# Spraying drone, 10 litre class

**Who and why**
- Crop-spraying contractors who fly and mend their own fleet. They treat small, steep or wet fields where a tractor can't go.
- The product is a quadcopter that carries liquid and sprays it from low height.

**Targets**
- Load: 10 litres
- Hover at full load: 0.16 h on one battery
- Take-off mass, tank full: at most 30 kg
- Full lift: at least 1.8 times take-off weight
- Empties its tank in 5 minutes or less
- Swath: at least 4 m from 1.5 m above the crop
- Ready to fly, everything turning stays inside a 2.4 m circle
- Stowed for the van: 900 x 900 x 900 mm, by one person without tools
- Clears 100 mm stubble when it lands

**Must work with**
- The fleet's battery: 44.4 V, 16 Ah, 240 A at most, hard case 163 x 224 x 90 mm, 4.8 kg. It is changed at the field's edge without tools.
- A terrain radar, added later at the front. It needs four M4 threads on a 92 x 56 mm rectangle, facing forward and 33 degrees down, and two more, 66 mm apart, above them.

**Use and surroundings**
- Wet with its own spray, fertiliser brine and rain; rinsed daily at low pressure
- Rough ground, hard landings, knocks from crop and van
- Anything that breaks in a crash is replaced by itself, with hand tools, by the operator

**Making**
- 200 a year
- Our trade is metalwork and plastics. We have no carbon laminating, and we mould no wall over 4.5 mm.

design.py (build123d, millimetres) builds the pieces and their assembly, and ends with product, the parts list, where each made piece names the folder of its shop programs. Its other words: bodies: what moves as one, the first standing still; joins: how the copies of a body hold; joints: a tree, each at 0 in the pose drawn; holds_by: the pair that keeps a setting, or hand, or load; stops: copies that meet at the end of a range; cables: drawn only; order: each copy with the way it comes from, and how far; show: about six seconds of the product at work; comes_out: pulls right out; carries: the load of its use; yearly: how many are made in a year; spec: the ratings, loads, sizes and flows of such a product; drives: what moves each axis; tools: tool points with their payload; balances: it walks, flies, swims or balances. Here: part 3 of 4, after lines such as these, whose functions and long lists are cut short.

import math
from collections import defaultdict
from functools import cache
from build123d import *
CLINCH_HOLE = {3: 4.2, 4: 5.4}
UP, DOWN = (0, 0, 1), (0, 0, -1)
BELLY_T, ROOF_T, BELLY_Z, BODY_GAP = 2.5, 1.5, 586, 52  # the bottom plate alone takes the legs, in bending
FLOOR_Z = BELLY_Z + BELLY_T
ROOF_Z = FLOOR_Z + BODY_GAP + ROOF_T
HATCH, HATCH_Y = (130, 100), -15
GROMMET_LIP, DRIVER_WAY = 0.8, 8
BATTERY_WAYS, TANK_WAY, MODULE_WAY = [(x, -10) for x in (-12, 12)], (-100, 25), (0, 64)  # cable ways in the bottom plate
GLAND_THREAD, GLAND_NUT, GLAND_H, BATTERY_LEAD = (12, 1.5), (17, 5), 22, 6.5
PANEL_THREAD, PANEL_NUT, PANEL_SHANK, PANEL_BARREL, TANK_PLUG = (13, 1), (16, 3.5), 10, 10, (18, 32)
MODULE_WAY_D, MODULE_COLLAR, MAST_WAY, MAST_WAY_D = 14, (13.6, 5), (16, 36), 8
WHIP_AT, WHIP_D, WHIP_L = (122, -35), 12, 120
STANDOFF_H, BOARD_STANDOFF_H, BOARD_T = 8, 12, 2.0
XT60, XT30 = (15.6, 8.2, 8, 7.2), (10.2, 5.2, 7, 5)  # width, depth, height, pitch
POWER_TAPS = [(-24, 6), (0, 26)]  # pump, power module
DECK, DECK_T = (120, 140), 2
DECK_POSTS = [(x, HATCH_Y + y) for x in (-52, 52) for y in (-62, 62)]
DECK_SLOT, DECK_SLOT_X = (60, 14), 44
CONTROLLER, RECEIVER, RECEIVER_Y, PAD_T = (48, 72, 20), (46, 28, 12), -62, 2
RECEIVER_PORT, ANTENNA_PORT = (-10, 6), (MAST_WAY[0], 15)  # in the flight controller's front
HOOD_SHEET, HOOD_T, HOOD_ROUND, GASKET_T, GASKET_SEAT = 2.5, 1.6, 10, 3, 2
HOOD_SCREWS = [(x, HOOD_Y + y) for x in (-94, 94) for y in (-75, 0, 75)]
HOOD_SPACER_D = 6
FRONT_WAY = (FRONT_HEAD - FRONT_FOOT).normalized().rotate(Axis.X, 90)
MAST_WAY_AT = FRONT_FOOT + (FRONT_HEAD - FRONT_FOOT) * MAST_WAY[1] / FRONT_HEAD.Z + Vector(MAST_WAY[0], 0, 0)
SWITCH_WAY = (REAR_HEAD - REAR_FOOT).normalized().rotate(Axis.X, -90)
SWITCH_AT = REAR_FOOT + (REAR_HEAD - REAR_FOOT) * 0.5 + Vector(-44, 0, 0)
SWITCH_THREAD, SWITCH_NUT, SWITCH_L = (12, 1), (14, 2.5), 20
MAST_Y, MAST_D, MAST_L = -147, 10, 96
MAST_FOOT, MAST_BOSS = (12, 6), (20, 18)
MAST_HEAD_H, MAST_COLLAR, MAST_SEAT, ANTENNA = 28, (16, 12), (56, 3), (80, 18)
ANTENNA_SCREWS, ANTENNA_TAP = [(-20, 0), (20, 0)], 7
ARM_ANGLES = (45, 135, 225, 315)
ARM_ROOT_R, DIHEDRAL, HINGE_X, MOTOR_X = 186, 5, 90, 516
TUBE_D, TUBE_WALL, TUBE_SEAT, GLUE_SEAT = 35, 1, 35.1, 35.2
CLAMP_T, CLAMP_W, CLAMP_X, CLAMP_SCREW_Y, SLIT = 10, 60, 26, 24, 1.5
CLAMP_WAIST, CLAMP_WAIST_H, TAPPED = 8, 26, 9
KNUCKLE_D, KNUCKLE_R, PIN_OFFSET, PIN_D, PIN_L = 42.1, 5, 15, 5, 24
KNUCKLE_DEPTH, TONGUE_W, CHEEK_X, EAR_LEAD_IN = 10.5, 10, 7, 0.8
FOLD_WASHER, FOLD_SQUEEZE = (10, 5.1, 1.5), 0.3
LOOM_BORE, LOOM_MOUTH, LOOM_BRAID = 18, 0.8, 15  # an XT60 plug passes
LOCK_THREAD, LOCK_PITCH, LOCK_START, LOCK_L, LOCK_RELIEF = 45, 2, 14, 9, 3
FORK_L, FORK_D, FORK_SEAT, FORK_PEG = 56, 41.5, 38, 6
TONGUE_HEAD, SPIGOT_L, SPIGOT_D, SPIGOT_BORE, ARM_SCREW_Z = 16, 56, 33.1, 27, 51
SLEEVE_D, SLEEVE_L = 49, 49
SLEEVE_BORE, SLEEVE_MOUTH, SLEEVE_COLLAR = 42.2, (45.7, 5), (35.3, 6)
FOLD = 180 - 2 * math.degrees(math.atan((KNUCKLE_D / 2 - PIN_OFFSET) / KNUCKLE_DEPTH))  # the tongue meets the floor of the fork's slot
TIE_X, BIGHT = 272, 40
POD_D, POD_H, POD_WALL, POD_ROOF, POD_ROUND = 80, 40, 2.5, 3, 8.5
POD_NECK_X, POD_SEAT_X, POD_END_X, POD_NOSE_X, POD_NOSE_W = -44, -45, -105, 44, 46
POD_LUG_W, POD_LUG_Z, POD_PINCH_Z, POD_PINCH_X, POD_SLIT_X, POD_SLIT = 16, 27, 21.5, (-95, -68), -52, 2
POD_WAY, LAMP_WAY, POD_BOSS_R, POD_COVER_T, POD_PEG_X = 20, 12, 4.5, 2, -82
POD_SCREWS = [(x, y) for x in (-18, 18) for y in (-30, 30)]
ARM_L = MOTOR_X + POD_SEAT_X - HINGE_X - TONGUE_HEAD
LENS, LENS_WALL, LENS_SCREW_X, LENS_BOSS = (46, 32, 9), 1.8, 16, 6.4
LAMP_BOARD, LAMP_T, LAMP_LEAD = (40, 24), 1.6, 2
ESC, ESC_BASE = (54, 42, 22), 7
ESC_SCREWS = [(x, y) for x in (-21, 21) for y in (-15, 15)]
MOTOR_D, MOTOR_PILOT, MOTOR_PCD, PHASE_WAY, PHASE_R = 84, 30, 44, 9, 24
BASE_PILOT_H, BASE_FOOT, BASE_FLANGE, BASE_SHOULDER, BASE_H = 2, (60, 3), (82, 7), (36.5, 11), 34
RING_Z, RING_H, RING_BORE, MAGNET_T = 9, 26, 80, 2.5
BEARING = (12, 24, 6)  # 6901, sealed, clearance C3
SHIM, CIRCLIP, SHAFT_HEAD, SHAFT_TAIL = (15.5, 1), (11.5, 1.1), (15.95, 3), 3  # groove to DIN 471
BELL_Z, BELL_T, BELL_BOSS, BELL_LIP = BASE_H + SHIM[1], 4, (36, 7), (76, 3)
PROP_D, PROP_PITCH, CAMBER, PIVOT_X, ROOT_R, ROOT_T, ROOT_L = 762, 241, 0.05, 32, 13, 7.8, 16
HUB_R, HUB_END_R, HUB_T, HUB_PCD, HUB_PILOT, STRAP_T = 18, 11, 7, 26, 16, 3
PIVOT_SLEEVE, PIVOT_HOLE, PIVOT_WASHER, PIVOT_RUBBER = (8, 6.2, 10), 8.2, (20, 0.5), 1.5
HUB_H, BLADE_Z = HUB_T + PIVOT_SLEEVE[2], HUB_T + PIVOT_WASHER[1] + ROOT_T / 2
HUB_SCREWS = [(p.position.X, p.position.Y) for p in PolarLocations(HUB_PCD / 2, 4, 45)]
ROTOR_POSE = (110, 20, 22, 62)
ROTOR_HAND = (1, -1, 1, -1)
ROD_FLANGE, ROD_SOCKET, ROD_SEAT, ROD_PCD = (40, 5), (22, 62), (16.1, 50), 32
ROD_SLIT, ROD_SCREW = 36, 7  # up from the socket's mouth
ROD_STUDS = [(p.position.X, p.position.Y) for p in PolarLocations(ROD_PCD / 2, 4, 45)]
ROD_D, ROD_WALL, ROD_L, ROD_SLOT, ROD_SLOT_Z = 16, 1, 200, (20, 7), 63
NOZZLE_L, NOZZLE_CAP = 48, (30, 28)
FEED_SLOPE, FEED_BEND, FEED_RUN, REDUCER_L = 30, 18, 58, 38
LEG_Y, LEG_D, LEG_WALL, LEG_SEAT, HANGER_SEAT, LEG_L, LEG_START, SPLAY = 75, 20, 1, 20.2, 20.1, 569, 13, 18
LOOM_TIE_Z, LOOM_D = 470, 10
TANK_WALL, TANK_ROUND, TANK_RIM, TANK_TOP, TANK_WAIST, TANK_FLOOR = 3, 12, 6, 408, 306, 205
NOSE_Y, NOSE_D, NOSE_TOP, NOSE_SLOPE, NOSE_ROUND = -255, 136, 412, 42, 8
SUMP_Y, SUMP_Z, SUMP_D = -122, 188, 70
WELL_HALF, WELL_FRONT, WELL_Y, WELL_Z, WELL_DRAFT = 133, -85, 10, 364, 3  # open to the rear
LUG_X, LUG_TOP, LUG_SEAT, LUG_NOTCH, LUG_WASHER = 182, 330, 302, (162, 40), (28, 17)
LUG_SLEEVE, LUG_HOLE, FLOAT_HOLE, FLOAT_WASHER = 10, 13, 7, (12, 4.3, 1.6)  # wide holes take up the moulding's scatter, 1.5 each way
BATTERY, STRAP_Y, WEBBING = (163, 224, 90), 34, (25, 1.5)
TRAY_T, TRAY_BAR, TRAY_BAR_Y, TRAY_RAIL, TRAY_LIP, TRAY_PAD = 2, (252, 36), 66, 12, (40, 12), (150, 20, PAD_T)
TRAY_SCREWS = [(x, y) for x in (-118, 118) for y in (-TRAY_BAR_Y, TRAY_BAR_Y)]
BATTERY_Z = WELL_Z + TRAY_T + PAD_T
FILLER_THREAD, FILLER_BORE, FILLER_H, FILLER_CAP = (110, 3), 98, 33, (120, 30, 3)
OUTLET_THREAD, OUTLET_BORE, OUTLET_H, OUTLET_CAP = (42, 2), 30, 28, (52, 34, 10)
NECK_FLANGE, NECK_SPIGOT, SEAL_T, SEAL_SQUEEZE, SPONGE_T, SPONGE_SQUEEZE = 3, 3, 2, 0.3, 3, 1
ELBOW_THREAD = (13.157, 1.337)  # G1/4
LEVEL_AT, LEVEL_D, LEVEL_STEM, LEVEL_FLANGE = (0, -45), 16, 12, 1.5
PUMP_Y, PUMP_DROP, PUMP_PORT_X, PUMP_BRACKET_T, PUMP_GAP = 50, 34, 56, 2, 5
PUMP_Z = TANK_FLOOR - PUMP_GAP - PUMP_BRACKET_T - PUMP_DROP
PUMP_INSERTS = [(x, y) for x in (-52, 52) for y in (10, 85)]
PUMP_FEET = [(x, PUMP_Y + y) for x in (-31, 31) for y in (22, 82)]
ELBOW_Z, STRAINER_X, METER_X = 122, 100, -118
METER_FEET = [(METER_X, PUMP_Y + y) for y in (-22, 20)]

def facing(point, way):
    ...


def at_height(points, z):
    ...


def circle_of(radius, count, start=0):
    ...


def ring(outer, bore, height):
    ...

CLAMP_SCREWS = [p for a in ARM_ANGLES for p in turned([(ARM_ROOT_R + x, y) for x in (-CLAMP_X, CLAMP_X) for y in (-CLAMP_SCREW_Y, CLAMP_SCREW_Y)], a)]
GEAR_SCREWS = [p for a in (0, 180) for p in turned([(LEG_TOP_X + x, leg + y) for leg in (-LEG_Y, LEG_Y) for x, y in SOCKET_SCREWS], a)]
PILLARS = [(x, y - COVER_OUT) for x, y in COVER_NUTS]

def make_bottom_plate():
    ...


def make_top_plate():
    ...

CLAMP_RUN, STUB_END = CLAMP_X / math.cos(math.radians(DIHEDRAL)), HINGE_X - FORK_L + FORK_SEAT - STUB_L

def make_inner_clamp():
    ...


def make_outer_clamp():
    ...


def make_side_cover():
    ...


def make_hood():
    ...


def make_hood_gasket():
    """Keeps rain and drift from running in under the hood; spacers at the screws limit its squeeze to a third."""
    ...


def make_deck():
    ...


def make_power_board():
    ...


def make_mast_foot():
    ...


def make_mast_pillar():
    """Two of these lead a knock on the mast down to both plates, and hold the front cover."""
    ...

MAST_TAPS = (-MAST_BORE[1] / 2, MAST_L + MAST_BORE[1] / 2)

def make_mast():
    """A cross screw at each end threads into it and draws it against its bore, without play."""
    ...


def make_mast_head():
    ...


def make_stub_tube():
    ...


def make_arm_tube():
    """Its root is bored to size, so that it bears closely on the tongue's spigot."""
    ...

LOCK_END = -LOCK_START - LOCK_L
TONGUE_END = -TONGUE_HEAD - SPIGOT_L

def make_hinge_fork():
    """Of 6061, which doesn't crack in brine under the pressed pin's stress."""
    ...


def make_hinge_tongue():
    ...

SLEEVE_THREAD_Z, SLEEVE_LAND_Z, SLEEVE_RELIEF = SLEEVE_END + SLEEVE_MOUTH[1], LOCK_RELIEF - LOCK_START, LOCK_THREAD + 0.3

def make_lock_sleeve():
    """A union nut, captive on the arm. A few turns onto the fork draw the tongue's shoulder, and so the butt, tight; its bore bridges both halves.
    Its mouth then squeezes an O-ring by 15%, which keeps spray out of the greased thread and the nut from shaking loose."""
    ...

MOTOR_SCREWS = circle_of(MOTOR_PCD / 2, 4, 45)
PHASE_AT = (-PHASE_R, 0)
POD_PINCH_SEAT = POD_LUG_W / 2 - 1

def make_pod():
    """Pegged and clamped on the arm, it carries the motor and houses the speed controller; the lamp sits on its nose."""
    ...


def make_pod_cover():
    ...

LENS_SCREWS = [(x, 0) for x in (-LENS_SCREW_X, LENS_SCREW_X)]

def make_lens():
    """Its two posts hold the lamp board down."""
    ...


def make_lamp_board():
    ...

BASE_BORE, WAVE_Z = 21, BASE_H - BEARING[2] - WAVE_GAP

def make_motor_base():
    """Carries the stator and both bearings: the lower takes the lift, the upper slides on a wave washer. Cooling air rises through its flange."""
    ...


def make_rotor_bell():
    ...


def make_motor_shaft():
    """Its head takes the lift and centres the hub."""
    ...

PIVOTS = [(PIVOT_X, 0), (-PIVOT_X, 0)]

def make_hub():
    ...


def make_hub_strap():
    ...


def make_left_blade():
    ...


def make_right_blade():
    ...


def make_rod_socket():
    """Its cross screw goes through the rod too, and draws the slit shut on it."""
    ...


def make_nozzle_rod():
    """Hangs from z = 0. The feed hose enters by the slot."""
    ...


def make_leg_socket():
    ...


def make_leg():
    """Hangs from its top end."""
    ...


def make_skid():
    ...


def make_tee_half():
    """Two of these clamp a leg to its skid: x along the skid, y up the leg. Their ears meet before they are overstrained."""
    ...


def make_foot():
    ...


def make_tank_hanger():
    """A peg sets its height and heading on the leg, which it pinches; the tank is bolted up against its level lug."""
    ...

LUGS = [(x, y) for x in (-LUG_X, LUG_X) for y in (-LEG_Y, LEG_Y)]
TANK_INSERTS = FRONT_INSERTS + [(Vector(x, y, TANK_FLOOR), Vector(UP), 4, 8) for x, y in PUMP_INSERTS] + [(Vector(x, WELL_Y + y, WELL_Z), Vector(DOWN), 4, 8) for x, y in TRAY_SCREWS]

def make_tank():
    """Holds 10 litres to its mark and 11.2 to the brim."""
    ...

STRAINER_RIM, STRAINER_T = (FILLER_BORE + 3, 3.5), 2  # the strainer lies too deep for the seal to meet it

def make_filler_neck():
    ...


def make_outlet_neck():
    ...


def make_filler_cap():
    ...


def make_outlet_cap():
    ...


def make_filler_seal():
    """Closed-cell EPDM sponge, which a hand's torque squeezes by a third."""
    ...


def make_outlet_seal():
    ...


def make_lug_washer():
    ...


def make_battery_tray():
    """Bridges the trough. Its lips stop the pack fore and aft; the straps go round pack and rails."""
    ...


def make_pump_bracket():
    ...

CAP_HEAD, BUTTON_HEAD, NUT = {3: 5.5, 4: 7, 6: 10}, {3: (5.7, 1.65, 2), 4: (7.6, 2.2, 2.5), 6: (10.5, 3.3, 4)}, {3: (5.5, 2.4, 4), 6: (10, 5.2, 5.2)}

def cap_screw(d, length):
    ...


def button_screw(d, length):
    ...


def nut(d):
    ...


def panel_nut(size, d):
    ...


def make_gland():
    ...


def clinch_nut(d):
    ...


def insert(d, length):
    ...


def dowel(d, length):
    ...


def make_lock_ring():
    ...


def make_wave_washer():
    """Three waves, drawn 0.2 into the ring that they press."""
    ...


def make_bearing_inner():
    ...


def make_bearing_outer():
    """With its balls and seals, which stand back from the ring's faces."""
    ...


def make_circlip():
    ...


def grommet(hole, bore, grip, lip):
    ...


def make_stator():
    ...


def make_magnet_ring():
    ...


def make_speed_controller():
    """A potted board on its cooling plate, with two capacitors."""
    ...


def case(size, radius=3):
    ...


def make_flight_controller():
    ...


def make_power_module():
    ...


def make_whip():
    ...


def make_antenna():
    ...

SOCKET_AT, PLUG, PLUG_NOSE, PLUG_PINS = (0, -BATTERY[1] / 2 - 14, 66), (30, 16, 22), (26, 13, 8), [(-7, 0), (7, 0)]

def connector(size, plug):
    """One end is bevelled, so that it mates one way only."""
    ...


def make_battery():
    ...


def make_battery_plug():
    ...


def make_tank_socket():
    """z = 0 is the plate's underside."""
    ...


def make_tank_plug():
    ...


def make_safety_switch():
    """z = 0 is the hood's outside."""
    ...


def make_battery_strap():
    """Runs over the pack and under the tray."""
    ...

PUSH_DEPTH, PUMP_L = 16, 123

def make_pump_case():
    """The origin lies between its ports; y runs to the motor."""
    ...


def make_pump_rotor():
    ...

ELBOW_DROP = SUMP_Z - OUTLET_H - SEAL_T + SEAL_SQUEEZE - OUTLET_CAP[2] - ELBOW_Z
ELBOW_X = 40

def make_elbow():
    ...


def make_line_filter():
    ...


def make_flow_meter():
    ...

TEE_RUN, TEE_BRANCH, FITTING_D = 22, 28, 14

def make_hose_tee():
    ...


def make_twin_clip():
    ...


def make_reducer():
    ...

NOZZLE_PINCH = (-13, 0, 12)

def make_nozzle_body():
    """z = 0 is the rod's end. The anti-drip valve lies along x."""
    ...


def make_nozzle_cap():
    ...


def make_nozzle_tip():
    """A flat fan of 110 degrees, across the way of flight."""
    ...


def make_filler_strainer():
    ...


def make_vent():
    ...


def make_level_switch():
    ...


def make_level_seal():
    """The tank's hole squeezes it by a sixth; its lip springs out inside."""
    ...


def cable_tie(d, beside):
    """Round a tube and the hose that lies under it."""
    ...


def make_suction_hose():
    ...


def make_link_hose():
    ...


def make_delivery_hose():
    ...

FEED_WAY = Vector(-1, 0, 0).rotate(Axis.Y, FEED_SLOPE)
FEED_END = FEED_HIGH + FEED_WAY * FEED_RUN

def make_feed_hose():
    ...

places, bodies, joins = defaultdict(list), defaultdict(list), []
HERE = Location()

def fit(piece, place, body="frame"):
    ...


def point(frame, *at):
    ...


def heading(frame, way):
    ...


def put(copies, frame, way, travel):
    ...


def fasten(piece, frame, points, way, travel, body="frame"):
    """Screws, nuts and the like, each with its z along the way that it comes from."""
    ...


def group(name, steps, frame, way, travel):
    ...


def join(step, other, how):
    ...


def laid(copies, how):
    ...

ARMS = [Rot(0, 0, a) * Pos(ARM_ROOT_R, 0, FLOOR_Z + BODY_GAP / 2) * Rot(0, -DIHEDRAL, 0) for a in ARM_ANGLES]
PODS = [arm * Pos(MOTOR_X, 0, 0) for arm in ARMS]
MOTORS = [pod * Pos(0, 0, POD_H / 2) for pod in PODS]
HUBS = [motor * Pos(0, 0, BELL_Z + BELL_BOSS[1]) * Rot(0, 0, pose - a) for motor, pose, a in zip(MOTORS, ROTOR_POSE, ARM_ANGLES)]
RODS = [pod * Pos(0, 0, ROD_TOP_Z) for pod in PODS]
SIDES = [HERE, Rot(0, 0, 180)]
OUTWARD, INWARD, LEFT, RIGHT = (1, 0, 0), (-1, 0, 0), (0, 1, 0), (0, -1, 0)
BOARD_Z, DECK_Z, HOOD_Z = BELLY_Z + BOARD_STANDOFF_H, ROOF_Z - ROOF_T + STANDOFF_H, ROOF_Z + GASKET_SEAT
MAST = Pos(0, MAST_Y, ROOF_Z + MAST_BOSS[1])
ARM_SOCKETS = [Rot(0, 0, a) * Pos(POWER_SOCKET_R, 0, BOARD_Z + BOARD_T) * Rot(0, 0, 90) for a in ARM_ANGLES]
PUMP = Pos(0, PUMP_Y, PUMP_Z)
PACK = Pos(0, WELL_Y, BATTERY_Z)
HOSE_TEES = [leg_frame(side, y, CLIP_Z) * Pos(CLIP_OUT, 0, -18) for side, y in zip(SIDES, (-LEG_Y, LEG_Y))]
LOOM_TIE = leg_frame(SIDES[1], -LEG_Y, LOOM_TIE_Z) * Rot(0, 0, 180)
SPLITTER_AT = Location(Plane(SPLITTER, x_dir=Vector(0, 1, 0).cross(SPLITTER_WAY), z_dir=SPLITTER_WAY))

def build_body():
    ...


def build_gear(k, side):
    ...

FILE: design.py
def build_tank():
    tank, filler, outlet = fit("Tank", HERE), Pos(0, NOSE_Y, NOSE_TOP), Pos(0, SUMP_Y, SUMP_Z) * Rot(180, 0, 0)
    seat, sponge = SEAL_T - SEAL_SQUEEZE, SPONGE_T - SPONGE_SQUEEZE
    cap = fit("Filler cap", filler * Pos(0, 0, FILLER_H + sponge), "filler cap")
    lid = [{"put": [cap]}, join(put(fit("Filler seal", filler * Pos(0, 0, FILLER_H - SPONGE_SQUEEZE), "filler cap"), filler, DOWN, 35), cap, "press"),
           join(put(fit("Vent valve", filler * Pos(0, 0, FILLER_H + sponge + FILLER_CAP[2]), "filler cap"), filler, UP, 10), cap, "snap")]
    steps = [{"put": [tank]}]
    for at, way, thread, length in TANK_INSERTS:
        steps.append(join(fasten(f"Insert M{thread}", HERE, [at], -way, 12), tank, "press"))
    steps += [join(put(fit("Filler neck", filler), filler, UP, 10), tank, "weld"), join(put(fit("Outlet neck", outlet), outlet, UP, 10), tank, "weld"),
              put([fit(piece, Pos(*LEVEL_AT, TANK_FLOOR)) for piece in ("Level switch", "Level seal")], HERE, DOWN, 50),
              join(put(fit("Filler strainer", filler * Pos(0, 0, FILLER_H - STRAINER_RIM[1] + STRAINER_T)), filler, UP, 55), "Filler neck-1", "rests"), *group("filler cap", lid, filler, UP, 35),
              put(fit("Outlet seal", outlet * Pos(0, 0, OUTLET_H - SEAL_SQUEEZE)), outlet, UP, 10),
              put(fit("Outlet cap", outlet * Pos(0, 0, OUTLET_H + seat)), outlet, UP, 30),
              put(fit("Outlet elbow", Pos(0, SUMP_Y, ELBOW_Z + ELBOW_DROP)), HERE, DOWN, 15),
              join(fasten("Line filter", HERE, [(ELBOW_X, SUMP_Y, ELBOW_Z)], OUTWARD, 20), "Outlet elbow-1", "press")]
    tray = Pos(0, WELL_Y, WELL_Z)
    steps += [put(fit("Battery tray", tray), HERE, UP, 60), fasten("Wide washer", tray, at_height(TRAY_SCREWS, TRAY_T), UP, 60),
              fasten("Screw M4x10", tray, at_height(TRAY_SCREWS, TRAY_T + FLOAT_WASHER[2]), UP, 60),
              join(put([fit("Tray pad", tray * Pos(0, y, TRAY_T)) for x, y in TRAY_SCREWS[:2]], HERE, UP, 60), "Battery tray-1", "glue")]
    under = TANK_FLOOR - PUMP_GAP - PUMP_BRACKET_T
    bracket = fit("Pump bracket", Pos(0, 0, under))
    unit = [{"put": [bracket]}, join(fasten("Clinch nut M4", HERE, at_height(PUMP_FEET + METER_FEET, under + PUMP_BRACKET_T), UP, 5), bracket, "press"),
            put([fit("Pump case", PUMP), fit("Pump rotor", PUMP, "pump rotor")], HERE, DOWN, 20), fasten("Screw M4x8", HERE, at_height(PUMP_FEET, under - 3), DOWN, 60)]
    steps += [fasten("Pump spacer", HERE, at_height(PUMP_INSERTS, TANK_FLOOR), DOWN, 10), *group("pump", unit, HERE, DOWN, 20),
              fasten("Wide washer", HERE, at_height(PUMP_INSERTS, under), DOWN, 10), fasten("Screw M4x16", HERE, at_height(PUMP_INSERTS, under - FLOAT_WASHER[2]), DOWN, 20),
              join(laid([fit("Suction hose", HERE)], "threaded"), "Line filter-1", "press"),  # bent by hand and pushed home at both ends
              join(fasten("Link hose", PUMP, [(PUSH_DEPTH - PUMP_PORT_X, 0, 0)], INWARD, 20), "Pump case-1", "press"),
              join(put(fit("Flow meter", PUMP * Pos(METER_X, 0, 0)), HERE, INWARD, 20), "Link hose-1", "press"), fasten("Screw M4x8", HERE, at_height(METER_FEET, under - 3), DOWN, 60),
              join(put(fit("Delivery hose", HERE), HERE, INWARD, 20), "Flow meter-1", "press"),
              join(put(fit("Hose tee", SPLITTER_AT), SPLITTER_AT, DOWN, 20), "Delivery hose-1", "press")]
    joins.extend([["Level seal-1", tank, "snap"], ["Suction hose-1", "Pump case-1", "press"]])
    return [*group("tank", steps, HERE, DOWN, 430), fasten("Lug sleeve", HERE, at_height(LUGS, LUG_TOP), DOWN, 45), put([fit("Lug washer", Pos(x, y, LUG_SEAT)) for x, y in LUGS], HERE, DOWN, 25),
            fasten("Screw M6x55", HERE, at_height(LUGS, LUG_SEAT - LUG_WASHER[1]), DOWN, 60),
            join(put(fit("Tank plug", Pos(*TANK_WAY, BELLY_Z - PANEL_BARREL)), HERE, DOWN, 12), "Tank socket-1", "press")]


def build_motor(k):
    """No press goes through the balls: the lower bearing is pressed in by its outer ring, the upper one onto the shaft by its inner ring,
    and the lower inner ring stands on a tube while the shaft enters it."""
    motor, arm, rotor = MOTORS[k], f"arm {k + 1}", f"rotor {k + 1}"
    base, stator = fit("Motor base", motor, arm), fit("Motor stator", motor * Pos(0, 0, BASE_SHOULDER[1]), arm)
    lower, upper = ([fit("Bearing outer", motor * Pos(0, 0, z), arm), fit("Bearing inner", motor * Pos(0, 0, z), rotor)] for z in (-BASE_PILOT_H, BASE_H - BEARING[2]))
    steps = [{"put": [base]}, join(put(stator, motor, UP, 30), base, "glue"), put(lower, motor, DOWN, 12), put(fit("Wave washer", motor * Pos(0, 0, WAVE_Z), arm), motor, UP, 12)]
    bell, shaft = fit("Rotor bell", HUBS[k] * Pos(0, 0, -BELL_BOSS[1]), rotor), fit("Motor shaft", HUBS[k], rotor)
    joins.extend([[lower[0], base, "press"], [lower[1], shaft, "press"], [upper[1], shaft, "press"]])
    turning = [{"put": [bell]}, join(put(fit("Magnet ring", motor * Pos(0, 0, RING_Z), rotor), motor, DOWN, 10), bell, "glue"), join(put(shaft, motor, UP, 55), bell, "press"),
               put(fit("Shim", motor * Pos(0, 0, BASE_H), rotor), motor, DOWN, 45), put(upper, motor, DOWN, 45)]
    clip = fit("Circlip", motor * Pos(0, 0, -BASE_PILOT_H - 1), rotor)
    steps += [*group(rotor, turning, motor, UP, 50), join(put(clip, motor, DOWN, 6), shaft, "snap")]
    return group(f"motor {k + 1}", steps, motor, UP, 15)


def build_pod(k):
    frame, arm, low = PODS[k], f"arm {k + 1}", -POD_H / 2
    nose = frame * Location(Plane((POD_NOSE_X, 0, 0), x_dir=LEFT, z_dir=OUTWARD))
    steps = [{"put": [fit("Motor pod", frame, arm)]}, *build_motor(k), fasten("Screw M4x10", frame, at_height(MOTOR_SCREWS, -low - POD_ROOF), DOWN, 50, arm),
             join(put(fit("Motor grommet", frame * Pos(*PHASE_AT, -low - POD_ROOF), arm), frame, DOWN, 15), f"Motor base-{k + 1}", "snap"),
             put(fit("Lamp board", nose, arm), nose, UP, 10), put(fit("Lamp lens", nose, arm), nose, UP, 15),
             fasten("Button screw M3x16", nose, at_height(LENS_SCREWS, LENS[2]), UP, 20, arm)]
    cover, under = fit("Pod cover", frame * Pos(0, 0, low - POD_COVER_T), arm), low - POD_COVER_T
    lid = [{"put": [cover]}, join(put([fit("Stud", frame * facing((x, y, low), DOWN), arm) for x, y in ROD_STUDS], frame, UP, 15), cover, "press"),
           put(fit("Speed controller", frame * Pos(0, 0, low), arm), frame, UP, 10), fasten("Button screw M3x8", frame, at_height(ESC_SCREWS, under), DOWN, 12, arm),
           put(fit("Rod socket", frame * Pos(0, 0, under), arm), frame, DOWN, 15), fasten("Lock nut M3", frame, at_height(ROD_STUDS, under - ROD_FLANGE[1]), DOWN, 70, arm)]
    steps += [*group(f"pod cover {k + 1}", lid, frame, DOWN, 30), fasten("Button screw M3x8", frame, at_height(POD_SCREWS, under), DOWN, 12, arm)]
    rod, feed = fit("Nozzle rod", RODS[k], arm), fit("Feed hose", RODS[k], arm)
    nozzle = RODS[k] * Pos(0, 0, -ROD_L) * Rot(0, 0, 45 * (-1) ** (k + 1))  # valves and fans lie across the way of flight
    body, cap, tip = fit("Nozzle body", nozzle, arm), *(fit(piece, nozzle * Pos(0, 0, -NOZZLE_L), arm) for piece in ("Nozzle cap", "Nozzle tip"))
    joins.append([body, rod, "clamp"])
    steps += [join(put(rod, frame, DOWN, 55), f"Rod socket-{k + 1}", "clamp"),
              fasten("Screw M3x30", RODS[k], [(0, ROD_SOCKET[0] / 2, ROD_SCREW - ROD_SEAT[1])], LEFT, 35, arm),
              fasten("Lock nut M3", RODS[k], [(0, -ROD_SOCKET[0] / 2, ROD_SCREW - ROD_SEAT[1])], RIGHT, 10, arm),
              join(laid([feed], "threaded"), body, "press"), put([body, cap, tip], frame, DOWN, 25),
              fasten("Screw M3x10", nozzle, [Vector(NOZZLE_PINCH) + Vector(0, 5, 0)], LEFT, 15, arm),
              join(fasten("Hose reducer", RODS[k], [FEED_END - FEED_WAY * 14], FEED_WAY, 16, arm), feed, "press"),
              join(laid([fit("Socket tie", frame * Pos(0, 0, low - ROD_SOCKET[1] + 16), arm)], "tied"), f"Rod socket-{k + 1}", "tie")]
    return group(f"pod {k + 1}", steps, frame, OUTWARD, 70)


def build_arm(k):
    """Every joint from clamp to pod is pegged, so that the rotor's axis is set by the jigs. The arm is set on the bottom plate with its clamps on it."""
    frame, arm = ARMS[k], f"arm {k + 1}"
    along = lambda x, hand=1: frame * Location(Plane((HINGE_X + x, 0, 0), x_dir=LEFT, z_dir=(hand, 0, 0)))
    pegs = lambda piece, x, d, body: [fasten(piece, frame, [(x, hand * d / 2, 0)], (0, hand, 0), 10, body) for hand in (1, -1)]
    fork, seal, stub = fit("Hinge fork", along(0)), fit("Lock ring", along(LOCK_END - LOCK_RELIEF / 2)), fit("Stub tube", along(FORK_SEAT - FORK_L, -1))
    tongue, tube, sleeve = fit("Hinge tongue", along(0, -1), arm), fit("Arm tube", along(TONGUE_HEAD), arm), fit("Lock sleeve", along(0), f"sleeve {k + 1}")
    pin = fit("Hinge pin", frame * Pos(HINGE_X, PIN_OFFSET, -PIN_L / 2))
    inner, outer = (fit(piece, Rot(0, 0, ARM_ANGLES[k]) * Pos(ARM_ROOT_R + x, 0, FLOOR_Z)) for piece, x in (("Inner clamp", -CLAMP_X), ("Outer clamp", CLAMP_X)))
    eye = [{"put": [tongue]}, *[join(fasten("Fold washer", frame, [(HINGE_X, PIN_OFFSET, hand * TONGUE_W / 2)], (0, 0, hand), 20, arm), tongue, "glue") for hand in (1, -1)]]
    steps = [{"put": [fork]}, laid([seal], "opened"), *group(f"tongue {k + 1}", eye, frame, OUTWARD, 25), join(put(pin, frame, UP, 30), fork, "press"),
             join(put(stub, frame, INWARD, 45), fork, "glue"), *pegs("Button screw M3x6", HINGE_X - FORK_L + FORK_PEG, FORK_D, "frame"),
             join(put(tube, frame, OUTWARD, 60), tongue, "glue"), put(sleeve, frame, OUTWARD, ARM_L + SLEEVE_L), *pegs("Screw M3x6", HINGE_X + TONGUE_HEAD + ARM_SCREW_Z, TUBE_D, arm),
             join(put(outer, frame, INWARD, 70), stub, "clamp"), fasten("Button screw M3x6", frame, [(CLAMP_RUN, CLAMP_WAIST - CLAMP_W / 2, 0)], RIGHT, 15),
             join(put(inner, frame, INWARD, 15), stub, "clamp"),
             *build_pod(k), *pegs("Button screw M3x6", MOTOR_X + POD_PEG_X, POD_H, arm), fasten("Screw M4x16", PODS[k], [(x, POD_PINCH_SEAT, POD_PINCH_Z) for x in POD_PINCH_X], LEFT, 25, arm)]
    joins.append([f"Motor pod-{k + 1}", tube, "clamp"])
    tie = fit("Arm tie", frame * Location(Plane((TIE_X, 0, 0), x_dir=DOWN, z_dir=OUTWARD)), arm)
    return [*group(arm, steps, HERE, UP, 40), fasten("Screw M4x10", HERE, at_height(CLAMP_SCREWS[4 * k:4 * k + 4], BELLY_Z), DOWN, 15), join(laid([tie], "tied"), tube, "tie"),
            join(put(fit("Arm plug", ARM_SOCKETS[k] * Pos(0, 0, XT60[2])), HERE, UP, 10), f"Arm socket-{k + 1}", "press")]


def build_top():
    roof, under = fit("Top plate", Pos(0, 0, ROOF_Z - ROOF_T)), ROOF_Z - ROOF_T
    plate = [{"put": [roof]}, join(put([fit("Standoff", Pos(x, y, under)) for x, y in DECK_POSTS], HERE, DOWN, 15), roof, "press"),
             join(fasten("Clinch nut M3", HERE, at_height(HOOD_SCREWS, under), DOWN, 5), roof, "press")]
    steps = [*group("top plate", plate, HERE, UP, 20), fasten("Screw M4x8", HERE, at_height(CLAMP_SCREWS[0::2], ROOF_Z), UP, 15),
             fasten("Screw M4x35", HERE, at_height(CLAMP_SCREWS[1::2], ROOF_Z), UP, 40),
             put(fit("Deck", Pos(0, 0, DECK_Z)), HERE, UP, 15), fasten("Button screw M3x6", HERE, at_height(DECK_POSTS, DECK_Z + DECK_T), UP, 12)]
    for piece, y in (("Flight controller", 0), ("Receiver", RECEIVER_Y)):
        pad = fit(f"{piece} pad", Pos(0, y, DECK_Z + DECK_T))
        steps += [join(put(pad, HERE, UP, 10), "Deck-1", "glue"), join(put(fit(piece, Pos(0, y, DECK_Z + DECK_T + PAD_T)), HERE, UP, 10), pad, "glue")]
    head = MAST * Pos(0, 0, MAST_L + MAST_HEAD_H)
    cross = lambda piece, d, z: fasten(piece, MAST, [(d / 2, 0, z)], OUTWARD, 25)
    mast = [{"put": [fit("Mast", MAST)]}, put(fit("Mast head", head), MAST, UP, 20), cross("Screw M3x10", MAST_COLLAR[0], MAST_TAPS[1]),
            put(fit("Satellite antenna", head), MAST, UP, 10), fasten("Button screw M3x8", head, at_height(ANTENNA_SCREWS, -MAST_SEAT[1]), DOWN, 12)]
    hood = [{"put": [fit("Hood", Pos(0, 0, HOOD_Z))]}, join(fasten("Hood grommet", Pos(0, 0, HOOD_Z), [MAST_WAY_AT], FRONT_WAY, 8), "Hood-1", "snap"),
            fasten("Safety switch", Pos(0, 0, HOOD_Z), [SWITCH_AT + SWITCH_WAY * HOOD_T], SWITCH_WAY, 25), fasten("Switch nut", Pos(0, 0, HOOD_Z), [SWITCH_AT], -SWITCH_WAY, 25)]
    return [*steps, put(fit("Hood gasket", Pos(0, 0, ROOF_Z)), HERE, UP, 45), fasten("Hood spacer", HERE, at_height(HOOD_SCREWS, ROOF_Z), UP, 8), *group("hood", hood, HERE, UP, 45),
            fasten("Button screw M3x8", HERE, at_height(HOOD_SCREWS, HOOD_Z + HOOD_T), UP, 12),
            put(fit("Mast foot", Pos(0, MAST_Y, ROOF_Z)), HERE, UP, 20), fasten("Screw M4x16", HERE, at_height(PILLARS, ROOF_Z + MAST_FOOT[1]), UP, 20),
            *group("mast", mast, MAST, UP, 20), cross("Screw M3x14", MAST_BOSS[0], MAST_TAPS[0])]


BLADES = [(k, side, HUBS[k] * Rot(0, 0, angle) * Pos(PIVOT_X, 0, BLADE_Z)) for k in range(4) for side, angle in (("a", 0), ("b", 180))]


def build_propeller(k):
    """Each pivot screw clamps hub, sleeve and strap solid; the blade turns on the sleeve, and the squeezed rubber sets its friction."""
    hub, rotor = HUBS[k], f"rotor {k + 1}"
    steps = [{"put": [fit("Hub", hub, rotor)]}, fasten("Pivot sleeve", hub, at_height(PIVOTS, HUB_T), UP, 12, rotor), fasten("Pivot washer", hub, at_height(PIVOTS, HUB_T), UP, 12, rotor),
             put([fit("Left blade" if ROTOR_HAND[k] > 0 else "Right blade", place, f"blade {k + 1}{side}") for n, side, place in BLADES if n == k], hub, UP, 15),
             fasten("Pivot washer", hub, at_height(PIVOTS, BLADE_Z + ROOT_T / 2), UP, 5, rotor), fasten("Pivot rubber", hub, at_height(PIVOTS, BLADE_Z + ROOT_T / 2 + PIVOT_WASHER[1]), UP, 5, rotor),
             put(fit("Hub strap", hub * Pos(0, 0, HUB_H), rotor), hub, UP, 10),
             fasten("Button screw M6x20", hub, at_height(PIVOTS, HUB_H + STRAP_T), UP, 25, rotor)]
    return [*group(f"propeller {k + 1}", steps, hub, UP, 10), fasten("Button screw M4x25", hub, at_height(HUB_SCREWS, HUB_H + STRAP_T), UP, 30, rotor)]


def build_battery():
    steps = [{"put": [fit("Battery", PACK)], "path": [[0, 0, TRAY_LIP[1]], [0, 320, 0]]}]
    straps = laid([fit("Battery strap", PACK * Pos(0, y, (BATTERY[2] - PAD_T - TRAY_T) / 2)) for y in (-STRAP_Y, STRAP_Y)], "tied")
    return [*steps, join(straps, "Battery-1", "tie"), join(put(fit("Battery plug", PACK * Pos(SOCKET_AT)), HERE, UP, 20), "Battery-1", "press")]


order = build_body()
for k in range(4):
    order += build_arm(k)
for k, side in enumerate(SIDES):
    order += build_gear(k, side)
order += [fasten("Screw M4x10", HERE, at_height(GEAR_SCREWS, FLOOR_Z), UP, 15), *build_tank(), *build_top()]
for k in range(4):
    order += build_propeller(k)
order += [*build_battery(), join(laid([fit("Loom tie", LOOM_TIE)], "tied"), "Leg-3", "tie")]


# ---------------------------------------------------------------- cables and hoses
def lead(d, finish, *stations):
    """Each station: body, frame, point, direction."""
    return {"d": d, "finish": finish, "through": [[body, point(frame, *at), heading(frame, way)] for body, frame, at, way in stations]}


def fixed(*pairs, frame=HERE, body="frame"):
    return [(body, frame, at, way) for at, way in pairs]


def from_controller(hand, y, slot_y):
    """From a socket in the flight controller's side, down through the deck."""
    z = DECK_Z + DECK_T + PAD_T + CONTROLLER[2] / 2
    return fixed(((hand * (CONTROLLER[0] / 2 - 2), y, z), (hand, 0, 0)), ((hand * DECK_SLOT_X, slot_y, DECK_Z), DOWN))


def down_the_arm(k, y, z, end_y):
    """From a bight in the body, which pays out when the arm folds, through stub, hinge and tube to the speed controller."""
    frame, arm = ARMS[k], f"arm {k + 1}"
    return [*fixed(((-88, y + BIGHT, z + 14), OUTWARD), ((-40, y, z), OUTWARD), ((HINGE_X - 14, y, z), OUTWARD), frame=frame),
            *fixed(((HINGE_X + 14, y, z), OUTWARD), ((MOTOR_X + POD_SEAT_X, y, z), OUTWARD), frame=frame, body=arm),
            (arm, PODS[k], (-23, end_y, ESC_BASE + 5 - POD_H / 2), (1, 0, -1))]

def arm_cables(k):
    pod, arm, (sx, sy) = PODS[k], f"arm {k + 1}", (math.copysign(1, v) for v in heading(ARMS[k], OUTWARD)[:2])
    # The power leads cross the hinge side by side along its pin. A braided sleeve keeps all three off the metal, holds their bend open and pushes the slack back
    out = [lead(4.5, colour, ("frame", ARM_SOCKETS[k], (y, 0, 2 * XT60[2] + 4), UP), ("frame", ARM_SOCKETS[k], (y, -16, 2 * XT60[2] + 19), RIGHT), *down_the_arm(k, 0, 0.65 * y, y))
           for y, colour in ((XT60[3] / 2, "red rubber"), (-XT60[3] / 2, "black rubber"))]
    out.append(lead(2.5, "grey rubber", *from_controller(sx, 18 * sy - 6, 22 * sy + HATCH_Y), *down_the_arm(k, -3, 0, 9)))
    out.append(lead(LOOM_BRAID, "black fabric", *down_the_arm(k, 0, 0, 0)[1:4], (arm, ARMS[k], (HINGE_X - TONGUE_END + 20, 0, 0), OUTWARD)))
    for x, y in circle_of(1.9, 3):
        out.append(lead(3, "black rubber", *fixed(((x - 15, 5 * y, ESC_BASE + 7 - POD_H / 2), UP), ((x - PHASE_R, y, POD_H / 2 - POD_ROOF), UP), ((x - PHASE_R, y, POD_H / 2 + BASE_SHOULDER[1]), UP),
                                                  frame=pod, body=arm)))
    for y, colour in ((LAMP_LEAD, "red rubber"), (-LAMP_LEAD, "black rubber")):
        out.append(lead(1.4, colour, *fixed(((24.5, y, -3.5), OUTWARD), ((POD_NOSE_X, y, 0), OUTWARD), frame=pod, body=arm)))
    tee = HOSE_TEES[sx < 0]
    start = [("frame", tee, (0, -sx * TEE_RUN, 0), (0, -sx, 0))] if sy < 0 else [("frame", tee, (0, 0, TEE_BRANCH), UP), *fixed(((sx * 192, LEG_Y, 505), LEFT))]
    under = -TUBE_D / 2 - 4.1
    out.append(lead(8, "white plastic", *start, ("frame", ARMS[k], (HINGE_X - 20, 0, -118), (1, 0, 1)),
                    *fixed(((TIE_X - 30, 0, under - 2), (1, 0, 0.15)), ((TIE_X, 0, under), OUTWARD), ((TIE_X + 40, 0, under), OUTWARD), frame=ARMS[k], body=arm),
                    (arm, RODS[k], tuple(FEED_END + FEED_WAY * (REDUCER_L - 14)), -FEED_WAY)))
    return out


def to_the_socket(n):
    """n keeps the five leads of the tank side by side."""
    (x, y), (dx, dy) = TANK_WAY, circle_of(3, 5)[n]
    return fixed(((x + dx, y + dy, BELLY_Z + PANEL_SHANK), DOWN))


def down_the_back(n):
    """From the tank's plug, through the tie on the left rear leg, and behind the tank to its underside, clear of the battery's way out."""
    (x, y), (dx, dy), (tx, ty), lane = TANK_WAY, circle_of(3, 5)[n], circle_of(2.7, 5)[n], -118 - 4.5 * n
    return [*fixed(((x + dx, y + dy, BELLY_Z - PANEL_BARREL - TANK_PLUG[1]), DOWN)),
            *fixed(*[((LEG_D / 2 + LOOM_D / 2 + tx, ty, z), DOWN) for z in (4, -4)], frame=LOOM_TIE),
            *fixed(((lane - 10, 128, 428), (0.3, 1, -0.4)), ((lane, 150, 380), DOWN), ((lane, 149, 290), DOWN), ((lane + 10, 128, 205), (0.2, -0.6, -1)))]


PLUG_TOP = BATTERY_Z + SOCKET_AT[2] + PLUG[2]
TAP_TOP = BOARD_Z + BOARD_T + 2 * XT30[2] + 4
AVIONICS_Z = DECK_Z + DECK_T + PAD_T
ANTENNA_Z = ROOF_Z + MAST_BOSS[1] + MAST_L + MAST_HEAD_H

# Rails
#   44.4 V from the battery (240 A) through its keyed anti-spark plug, the isolator: 76 A in hover at full load, 234 A at most; 8 AWG pair through two glands to the power board
#   44.4 V to each speed controller by XT60 (60 A) and a 12 AWG pair: 55 A at full thrust, and held to 58 A however far the pack sags; the controller cuts off a stalled or shorted motor
#     Three 14 AWG phases, 68 A at peak torque, from there to the motor; no brake, no encoder. A fuse in an arm's feed would drop the aircraft, so there is none
#   44.4 V, 1.4 A to the pump by a 3 A fuse, XT30 and the tank's plug; 44.4 V, 0.5 A to the power module by a 2 A fuse and XT30
#   5 V, 3 A from the power module to the flight controller, which feeds receiver, satellite antenna, flow meter, level switch and the safety switch's light
#   5 V, 60 mA from each speed controller to its lamp board
# Signals: flight controller to each speed controller and to the pump; flow meter, level switch, safety switch, antenna and receiver to the flight controller.
# Pump, flow meter and level switch share the tank's plug under the belly, so the tank comes off with the body shut.
# The pilot disarms by radio. The safety switch locks the rotors through the flight controller, which heeds no press while they are armed.
# Each signal lead and each lead to power module or sensor is a sheath with all its cores, drawn as one
cables = [
    *[lead(BATTERY_LEAD, colour, *fixed(((x, y, BOARD_Z), DOWN), ((x, y, BELLY_Z - GLAND_H - 2), DOWN), ((pin, -75, 515), (0, -1, -0.7)), ((pin, WELL_Y + SOCKET_AT[1], PLUG_TOP), DOWN)))
      for (x, y), (pin, _), colour in zip(BATTERY_WAYS, PLUG_PINS, ("red rubber", "black rubber"))],
    *[cable for k in range(4) for cable in arm_cables(k)],
    *[lead(2.2, colour, *fixed(((POWER_TAPS[0][0] + x, POWER_TAPS[0][1], TAP_TOP), UP), ((-60, 12 + x, TAP_TOP + 16), INWARD)), *to_the_socket(n))
      for n, x, colour in ((0, -XT30[3] / 2, "red rubber"), (1, XT30[3] / 2, "black rubber"))],
    *[lead(2.5, colour, *from_controller(-1, y, slot_y), *to_the_socket(n)) for n, y, slot_y, colour in ((3, 0, -6, "red rubber"), (4, -12, -16, "red rubber"), (2, 24, 12, "black rubber"))],
    *[lead(2.2, colour, *down_the_back(n), *fixed(((-26, PUMP_Y + 82 - 3 * n, PUMP_Z + 2), OUTWARD))) for n, colour in enumerate(("red rubber", "black rubber"))],
    lead(2.5, "red rubber", *down_the_back(3), *fixed(((-26, PUMP_Y + 70, PUMP_Z), OUTWARD))),
    lead(2.5, "red rubber", *down_the_back(4), *fixed(((METER_X, PUMP_Y + 14, PUMP_Z + 14), RIGHT))),
    lead(2.5, "black rubber", *down_the_back(2), *fixed(((-76, 20, 192), (0.3, -1, 0)), ((-6, LEVEL_AT[1], TANK_FLOOR - 7), OUTWARD))),
    lead(4, "black rubber", *fixed(((*POWER_TAPS[1], TAP_TOP), UP), ((-1, 45, TAP_TOP + 16), LEFT), ((-3, MODULE_WAY[1], FLOOR_Z + 14), DOWN), ((-3, MODULE_WAY[1], BELLY_Z + MODULE_COLLAR[1]), DOWN))),
    lead(3, "grey rubber", *from_controller(1, 0, -6), *fixed(((24, 40, 626), (-0.5, 1, -0.4)), ((3, MODULE_WAY[1], FLOOR_Z + 12), DOWN), ((3, MODULE_WAY[1], BELLY_Z + MODULE_COLLAR[1]), DOWN))),
    *[lead(1.4, colour, *fixed(*[((RECEIVER_PORT[0] + x, y, AVIONICS_Z + RECEIVER_PORT[1]), LEFT) for y in (RECEIVER_Y + RECEIVER[1] / 2, 2 - CONTROLLER[1] / 2)]))
      for x, colour in ((-2.5, "black rubber"), (0, "red rubber"), (2.5, "white rubber"))],
    lead(1.8, "black rubber", *fixed(((RECEIVER[0] / 2, RECEIVER_Y, AVIONICS_Z + 7), OUTWARD), ((DECK_SLOT_X + 2, -30, DECK_Z), DOWN), ((90, -30, 622), OUTWARD), ((*WHIP_AT, BELLY_Z + 9), DOWN))),
    lead(3.5, "black rubber", *fixed(((0, MAST_Y + 32, ANTENNA_Z), DOWN), ((2, MAST_Y + 9, ANTENNA_Z - 45), DOWN), ((4, MAST_Y + 8, HOOD_Z + MAST_WAY[1] + 28), DOWN),
                                     *[(MAST_WAY_AT + FRONT_WAY * s + Vector(0, 0, HOOD_Z), -FRONT_WAY) for s in (5, -5)],
                                     ((ANTENNA_PORT[0], 2 - CONTROLLER[1] / 2, AVIONICS_Z + ANTENNA_PORT[1]), LEFT))),
    # Safety switch, with slack to lift the hood and unplug it
    lead(2.5, "black rubber", *fixed(((CONTROLLER[0] / 2 - 2, 24, AVIONICS_Z + 10), OUTWARD), ((37, 39, AVIONICS_Z + 10), LEFT), ((22, 54, AVIONICS_Z + 10), INWARD),
                                     (SWITCH_AT + SWITCH_WAY * (HOOD_T - SWITCH_L) + Vector(0, 0, HOOD_Z), SWITCH_WAY))),
    # Hoses from the splitter to the tee on each front leg
    lead(8, "clear", ("frame", SPLITTER_AT, (0, -TEE_RUN, 0), RIGHT), *fixed(((-206, -12, 190), UP), ((-226, -10, 310), UP), ((-212, -15, 395), (0.2, -0.3, 1))), ("frame", HOSE_TEES[1], (0, -TEE_RUN, 0), LEFT)),
    lead(8, "clear", ("frame", SPLITTER_AT, (0, TEE_RUN, 0), LEFT), *fixed(((-110, 172, 200), (1, 0.2, 0.5)), ((70, 168, 220), (1, -0.2, 0.1)), ((172, 80, 250), (0.6, -1, 0.2)), ((226, -10, 310), UP), ((212, -15, 395), (-0.2, -0.3, 1))),
         ("frame", HOSE_TEES[0], (0, TEE_RUN, 0), RIGHT)),
]


def copies(piece, shape):
    return [place * shape for place in places[piece]]


if __name__ == "__main__":
    assembly = Compound(children=[
        *copies("Bottom plate", make_bottom_plate()),  # Bottom plate
        *copies("Top plate", make_top_plate()),  # Top plate
        *copies("Inner clamp", make_inner_clamp()),  # Inner clamp
        *copies("Outer clamp", make_outer_clamp()),  # Outer clamp
        *copies("Front cover", make_side_cover()),  # Front cover
        *copies("Side cover", make_side_cover()),  # Side cover
        *copies("Hood", make_hood()),  # Hood
        *copies("Hood gasket", make_hood_gasket()),  # Hood gasket
        *copies("Deck", make_deck()),  # Deck
        *copies("Power board", make_power_board()),  # Power board
        *copies("Mast foot", make_mast_foot()),  # Mast foot
        *copies("Mast pillar", make_mast_pillar()),  # Mast pillar
        *copies("Mast", make_mast()),  # Mast
        *copies("Mast head", make_mast_head()),  # Mast head
        *copies("Stub tube", make_stub_tube()),  # Stub tube
        *copies("Arm tube", make_arm_tube()),  # Arm tube
        *copies("Hinge fork", make_hinge_fork()),  # Hinge fork
        *copies("Hinge tongue", make_hinge_tongue()),  # Hinge tongue
        *copies("Lock sleeve", make_lock_sleeve()),  # Lock sleeve
        *copies("Motor pod", make_pod()),  # Motor pod
        *copies("Pod cover", make_pod_cover()),  # Pod cover
        *copies("Lamp lens", make_lens()),  # Lamp lens
        *copies("Lamp board", make_lamp_board()),  # Lamp board
        *copies("Motor base", make_motor_base()),  # Motor base
        *copies("Rotor bell", make_rotor_bell()),  # Rotor bell
        *copies("Motor shaft", make_motor_shaft()),  # Motor shaft
        *copies("Hub", make_hub()),  # Hub
        *copies("Hub strap", make_hub_strap()),  # Hub strap
        *copies("Left blade", make_left_blade()),  # Left blade
        *copies("Right blade", make_right_blade()),  # Right blade
        *copies("Rod socket", make_rod_socket()),  # Rod socket
        *copies("Nozzle rod", make_nozzle_rod()),  # Nozzle rod
        *copies("Leg socket", make_leg_socket()),  # Leg socket
        *copies("Leg", make_leg()),  # Leg
        *copies("Skid", make_skid()),  # Skid
        *copies("Tee half", make_tee_half()),  # Tee half
        *copies("Foot", make_foot()),  # Foot
        *copies("Tank hanger", make_tank_hanger()),  # Tank hanger
        *copies("Tank", make_tank()),  # Tank
        *copies("Filler neck", make_filler_neck()),  # Filler neck
        *copies("Outlet neck", make_outlet_neck()),  # Outlet neck
        *copies("Filler cap", make_filler_cap()),  # Filler cap
        *copies("Outlet cap", make_outlet_cap()),  # Outlet cap
        *copies("Filler seal", make_filler_seal()),  # Filler seal
        *copies("Outlet seal", make_outlet_seal()),  # Outlet seal
        *copies("Lug washer", make_lug_washer()),  # Lug washer
        *copies("Battery tray", make_battery_tray()),  # Battery tray
        *copies("Pump bracket", make_pump_bracket()),  # Pump bracket
        *copies("Motor stator", make_stator()),  # Motor stator
        *copies("Magnet ring", make_magnet_ring()),  # Magnet ring
        *copies("Bearing inner", make_bearing_inner()),  # Bearing inner
        *copies("Bearing outer", make_bearing_outer()),  # Bearing outer
        *copies("Shim", ring(SHIM[0], BEARING[0] + 0.1, SHIM[1])),  # Shim
        *copies("Circlip", make_circlip()),  # Circlip
        *copies("Pivot washer", ring(PIVOT_WASHER[0], PIVOT_HOLE, PIVOT_WASHER[1])),  # Pivot washer
        *copies("Wave washer", make_wave_washer()),  # Wave washer
        *copies("Hinge pin", dowel(PIN_D, PIN_L)),  # Hinge pin
        *copies("Fold washer", ring(*FOLD_WASHER)),  # Fold washer
        *copies("Lock ring", make_lock_ring()),  # Lock ring
        *copies("Speed controller", make_speed_controller()),  # Speed controller
        *copies("Flight controller", make_flight_controller()),  # Flight controller
        *copies("Flight controller pad", case((*CONTROLLER[:2], PAD_T))),  # Flight controller pad
        *copies("Receiver", case(RECEIVER)),  # Receiver
        *copies("Receiver pad", case((*RECEIVER[:2], PAD_T))),  # Receiver pad
        *copies("Arm socket", connector(XT60, False)),  # Arm socket
        *copies("Arm plug", connector(XT60, True)),  # Arm plug
        *copies("Tap socket", connector(XT30, False)),  # Tap socket
        *copies("Tap plug", connector(XT30, True)),  # Tap plug
        *copies("Power module", make_power_module()),  # Power module
        *copies("Whip antenna", make_whip()),  # Whip antenna
        *copies("Satellite antenna", make_antenna()),  # Satellite antenna
        *copies("Battery", make_battery()),  # Battery
        *copies("Battery plug", make_battery_plug()),  # Battery plug
        *copies("Battery strap", make_battery_strap()),  # Battery strap
        *copies("Pump case", make_pump_case()),  # Pump case
        *copies("Pump rotor", make_pump_rotor()),  # Pump rotor
        *copies("Outlet elbow", make_elbow()),  # Outlet elbow
        *copies("Line filter", make_line_filter()),  # Line filter
        *copies("Flow meter", make_flow_meter()),  # Flow meter
        *copies("Hose tee", make_hose_tee()),  # Hose tee
        *copies("Twin clip", make_twin_clip()),  # Twin clip
        *copies("Hose reducer", make_reducer()),  # Hose reducer
        *copies("Suction hose", make_suction_hose()),  # Suction hose
        *copies("Link hose", make_link_hose()),  # Link hose
        *copies("Delivery hose", make_delivery_hose()),  # Delivery hose
        *copies("Feed hose", make_feed_hose()),  # Feed hose
        *copies("Nozzle body", make_nozzle_body()),  # Nozzle body
        *copies("Nozzle cap", make_nozzle_cap()),  # Nozzle cap
        *copies("Nozzle tip", make_nozzle_tip()),  # Nozzle tip
        *copies("Filler strainer", make_filler_strainer()),  # Filler strainer
        *copies("Level seal", make_level_seal()),  # Level seal
        *copies("Vent valve", make_vent()),  # Vent valve
        *copies("Level switch", make_level_switch()),  # Level switch
        *copies("Arm tie", cable_tie(TUBE_D, 8)),  # Arm tie
        *copies("Socket tie", cable_tie(ROD_SOCKET[0], 0)),  # Socket tie
        *copies("Loom tie", cable_tie(LEG_D, LOOM_D)),  # Loom tie
        *copies("Gland", make_gland()),  # Gland
        *copies("Gland nut", panel_nut(GLAND_NUT, GLAND_THREAD[0])),  # Gland nut
        *copies("Tank socket", make_tank_socket()),  # Tank socket
        *copies("Socket nut", panel_nut(PANEL_NUT, PANEL_THREAD[0])),  # Socket nut
        *copies("Safety switch", make_safety_switch()),  # Safety switch
        *copies("Switch nut", panel_nut(SWITCH_NUT, SWITCH_THREAD[0])),  # Switch nut
        *copies("Tank plug", make_tank_plug()),  # Tank plug
        *copies("Hood grommet", grommet(MAST_WAY_D, 3.6, HOOD_T, GROMMET_LIP)),  # Hood grommet
        *copies("Hood spacer", ring(HOOD_SPACER_D, 3.2, GASKET_SEAT)),  # Hood spacer
        *copies("Pivot sleeve", ring(*PIVOT_SLEEVE)),  # Pivot sleeve
        *copies("Pivot rubber", ring(PIVOT_WASHER[0], PIVOT_HOLE, PIVOT_RUBBER)),  # Pivot rubber
        *copies("Motor grommet", grommet(PHASE_WAY, PHASE_WAY - 1.6, POD_ROOF + BASE_FLANGE[1], 0.7)),  # Motor grommet
        *copies("Lug sleeve", ring(LUG_SLEEVE, 6.4, LUG_TOP - LUG_SEAT)),  # Lug sleeve
        *copies("Tray pad", case(TRAY_PAD)),  # Tray pad
        *copies("Wide washer", ring(*FLOAT_WASHER)),  # Wide washer
        *copies("Pump spacer", ring(*FLOAT_WASHER[:2], PUMP_GAP)),  # Pump spacer
        *copies("Standoff", ring(CLINCH_HOLE[3], 3, STANDOFF_H)),  # Standoff
        *copies("Board standoff", ring(CLINCH_HOLE[3], 3, BOARD_STANDOFF_H)),  # Board standoff
        *copies("Stud", dowel(3, 12)),  # Stud
        *copies("Clinch nut M3", clinch_nut(3)),  # Clinch nut M3
        *copies("Clinch nut M4", clinch_nut(4)),  # Clinch nut M4
        *copies("Insert M4", insert(4, 8)),  # Insert M4
        *copies("Lock nut M3", nut(3)),  # Lock nut M3
        *copies("Nut M6", nut(6)),  # Nut M6
        *copies("Screw M3x6", cap_screw(3, 6)),  # Screw M3x6
        *copies("Screw M3x10", cap_screw(3, 10)),  # Screw M3x10
        *copies("Screw M3x14", cap_screw(3, 14)),  # Screw M3x14
        *copies("Screw M3x30", cap_screw(3, 30)),  # Screw M3x30
        *copies("Screw M4x8", cap_screw(4, 8)),  # Screw M4x8
        *copies("Screw M4x10", cap_screw(4, 10)),  # Screw M4x10
        *copies("Screw M4x12", cap_screw(4, 12)),  # Screw M4x12
        *copies("Screw M4x16", cap_screw(4, 16)),  # Screw M4x16
        *copies("Screw M4x35", cap_screw(4, 35)),  # Screw M4x35
        *copies("Screw M6x55", cap_screw(6, 55)),  # Screw M6x55
        *copies("Button screw M3x6", button_screw(3, 6)),  # Button screw M3x6
        *copies("Button screw M3x8", button_screw(3, 8)),  # Button screw M3x8
        *copies("Button screw M3x16", button_screw(3, 16)),  # Button screw M3x16
        *copies("Button screw M4x25", button_screw(4, 25)),  # Button screw M4x25
        *copies("Button screw M6x20", button_screw(6, 20)),  # Button screw M6x20
    ])

ALUMINIUM, STRONG, BLACK = "aluminium 6061-T6", "aluminium 7075-T6", "#1d2026 anodised"


def made(folder, material=ALUMINIUM, finish=BLACK, **more):
    return {"folder": folder, "material": material, "finish": finish, **more}


def bought(name, material, finish, grams, **more):
    return {"bought": name, "material": material, "finish": finish, "grams": grams, **more}


def thread(male, size, start, end, at=(0, 0)):
    return {"male": male, "d": size[0], "pitch": size[1], "from": [*at, start], "to": [*at, end]}


MOTOR = "frameless outrunner motor 7418, 36 slots 42 poles, 125 rpm/V, 48 V 55 A, 90 A peak"
PUMP_NAME = "diaphragm pump with brushless motor 48 V 60 W, 5 L/min, 3.5 bar, IP67"
LEVEL_SWITCH = "float level switch 5 V with push-in seal 16"
PANEL_SOCKET = "keyed circular panel socket 13 with nut, 9 poles, 3 A 125 V, IP68"
SAFETY_SWITCH = "lit push-button 12 with seal and nut, springs back, 5 V, IP67"
NOZZLE = "flat fan spray nozzle 110-015 with anti-drip valve and quarter-turn cap"
LOCK = (LOCK_THREAD, LOCK_PITCH)
UNSCREWED = LOCK_L / LOCK_PITCH * 360  # the sleeve leaves the fork's thread
UNLOCKED = ARM_SCREW_Z - CAP_HEAD[3] / 2 - SLEEVE_COLLAR[1]  # it is slid on until it meets the heads of the arm's pegs
# A propeller is stowed with both blades along the arm, toward the body
STOWED = [(90 - pose + a) % 180 for pose, a in zip(ROTOR_POSE, ARM_ANGLES)]


def stow(k):
    hand = 1 if round(ROTOR_POSE[k] - ARM_ANGLES[k] + STOWED[k]) % 360 == 90 else -1
    return {f"rotor {k + 1}": STOWED[k], f"blade {k + 1}a": 90 * hand, f"blade {k + 1}b": -90 * hand}


def arm_joints(k):
    n, ahead = k + 1, (k + 1) % 4
    return [
        # Open, the arm is locked by its sleeve; folded, it is held by the 2 N m of two squeezed rubber washers on the pin, and leans on its stop
        {"name": f"fold {n}", "type": "hinge", "on": "frame", "moves": f"arm {n}", "at": point(ARMS[k], HINGE_X, PIN_OFFSET, 0), "axis": heading(ARMS[k], UP), "range": [0, FOLD],
         "after": {f"sleeve {n}.slide": UNLOCKED, **stow(k), **stow(ahead), f"sleeve {ahead + 1}.slide": UNLOCKED, f"fold {ahead + 1}": FOLD / 2}, "holds_by": [f"Fold washer-{2 * n}", f"Hinge fork-{n}"]},
        # The sleeve turns and slides on the arm, and folds with it; over its first 9 mm it runs on the fork's thread
        {"name": f"sleeve {n}", "type": "turn-slide", "on": f"arm {n}", "moves": f"sleeve {n}", "at": point(ARMS[k], HINGE_X, 0, 0), "axis": heading(ARMS[k], OUTWARD),
         "range": [0, UNLOCKED], "holds_by": [f"Lock ring-{n}", f"Lock sleeve-{n}"]},
        {"name": f"rotor {n}", "type": "hinge", "on": f"arm {n}", "moves": f"rotor {n}", "at": point(MOTORS[k], 0, 0, 0), "axis": heading(MOTORS[k], UP)},
    ]


ALL_STOWED = {name: value for k in range(4) for name, value in stow(k).items()}
spin = lambda turns: {**{f"rotor {k + 1}": 360 * turns * hand for k, hand in enumerate(ROTOR_HAND)}, "pump": 360 * turns}
each = lambda name, value: {name.format(n): value for n in range(1, 5)}

product = {
    "name": "Agricultural spraying quadcopter",
    "yearly": 200,
    "pieces": {
        "Bottom plate": made("bottom_plate", STRONG),
        "Top plate": made("top_plate", STRONG),
        "Inner clamp": made("inner_clamp"),
        "Outer clamp": made("outer_clamp"),
        "Front cover": made("side_cover", "aluminium 5052-H32", "white paint"),
        "Side cover": made("side_cover", "aluminium 5052-H32", "grey paint"),
        "Hood": made("hood", "ASA", "#4a4d58 plastic"),
        "Hood gasket": made("hood_gasket", "foam", "black foam"),
        "Deck": made("deck", "phenolic laminate", "black plastic"),
        "Power board": {"folder": "power_board", "material": "FR4"},
        "Mast foot": made("mast_foot"),
        "Mast pillar": made("mast_pillar"),
        "Mast": made("mast", STRONG),
        "Mast head": made("mast_head"),
        "Stub tube": made("stub_tube"),
        "Arm tube": made("arm_tube"),
        "Hinge fork": made("hinge_fork", threads=[thread(True, LOCK, LOCK_END, -LOCK_START)]),
        "Hinge tongue": made("hinge_tongue", STRONG),
        "Lock sleeve": made("lock_sleeve", STRONG, threads=[thread(False, LOCK, SLEEVE_THREAD_Z, -LOCK_START)]),
        "Motor pod": made("pod"),
        "Pod cover": made("pod_cover", STRONG),
        "Lamp lens": made("lens", "PC", "#19c26e plastic"),
        "Lamp board": {"folder": "lamp_board", "material": "FR4"},
        "Motor base": made("motor_base"),
        "Rotor bell": made("rotor_bell"),
        "Motor shaft": made("motor_shaft", "stainless steel 303", "stainless steel"),
        "Hub": made("hub"),
        "Hub strap": made("hub_strap"),
        "Left blade": made("left_blade", "PBT-GF30", "black plastic"),
        "Right blade": made("right_blade", "PBT-GF30", "black plastic"),
        "Rod socket": made("rod_socket"),
        "Nozzle rod": made("nozzle_rod", STRONG),
        "Leg socket": made("leg_socket"),
        "Leg": made("leg", STRONG),
        "Skid": made("skid", STRONG),
        "Tee half": made("tee_half", "PA6-GF30", "black plastic"),
        "Foot": made("foot", "foam", "dark grey foam"),
        "Tank hanger": made("tank_hanger"),
        "Tank": made("tank", "HDPE", "white plastic"),
        "Filler neck": made("filler_neck", "HDPE", "white plastic", threads=[thread(True, FILLER_THREAD, NECK_FLANGE + 2 * FILLER_THREAD[1], FILLER_H)]),
        "Outlet neck": made("outlet_neck", "HDPE", "white plastic", threads=[thread(True, OUTLET_THREAD, NECK_FLANGE + 2 * OUTLET_THREAD[1], OUTLET_H)]),
        "Filler cap": made("filler_cap", "PP", "black plastic", threads=[thread(False, FILLER_THREAD, FILLER_CAP[2] - FILLER_CAP[1], -2 * FILLER_THREAD[1])]),
        "Outlet cap": made("outlet_cap", "PP", "black plastic", threads=[thread(False, OUTLET_THREAD, OUTLET_CAP[2] - OUTLET_CAP[1], -2 * OUTLET_THREAD[1]), thread(False, ELBOW_THREAD, OUTLET_CAP[2], 0)]),
        "Filler seal": made("filler_seal", "foam", "black foam"),
        "Outlet seal": made("outlet_seal", "rubber EPDM", "black rubber"),
        "Lug washer": made("lug_washer", finish="#d9741a anodised"),
        "Battery tray": made("battery_tray", "aluminium 5052-H32"),
        "Pump bracket": made("pump_bracket"),
        "Motor stator": bought(MOTOR, "copper", "copper", 205),
        "Magnet ring": bought(MOTOR, "steel", "#2a2f3a paint", 165),
        "Bearing inner": {"bought": "BEARING 6901"},
        "Bearing outer": {"bought": "BEARING 6901"},
        "Shim": bought("shim ring 12 x 15.5 x 1, stainless", "stainless steel 304", "stainless steel", 0.6),
        "Circlip": bought("circlip DIN 471 12 x 1, stainless", "stainless spring steel 301", "stainless steel", 0.5, flexible=True),
        "Pivot washer": bought("PTFE washer 8.2 x 20 x 0.5", "PTFE", "white plastic", 0.3),
        "Pivot rubber": bought("rubber washer 8.2 x 20 x 1.5", "rubber EPDM", "black rubber", 0.5),
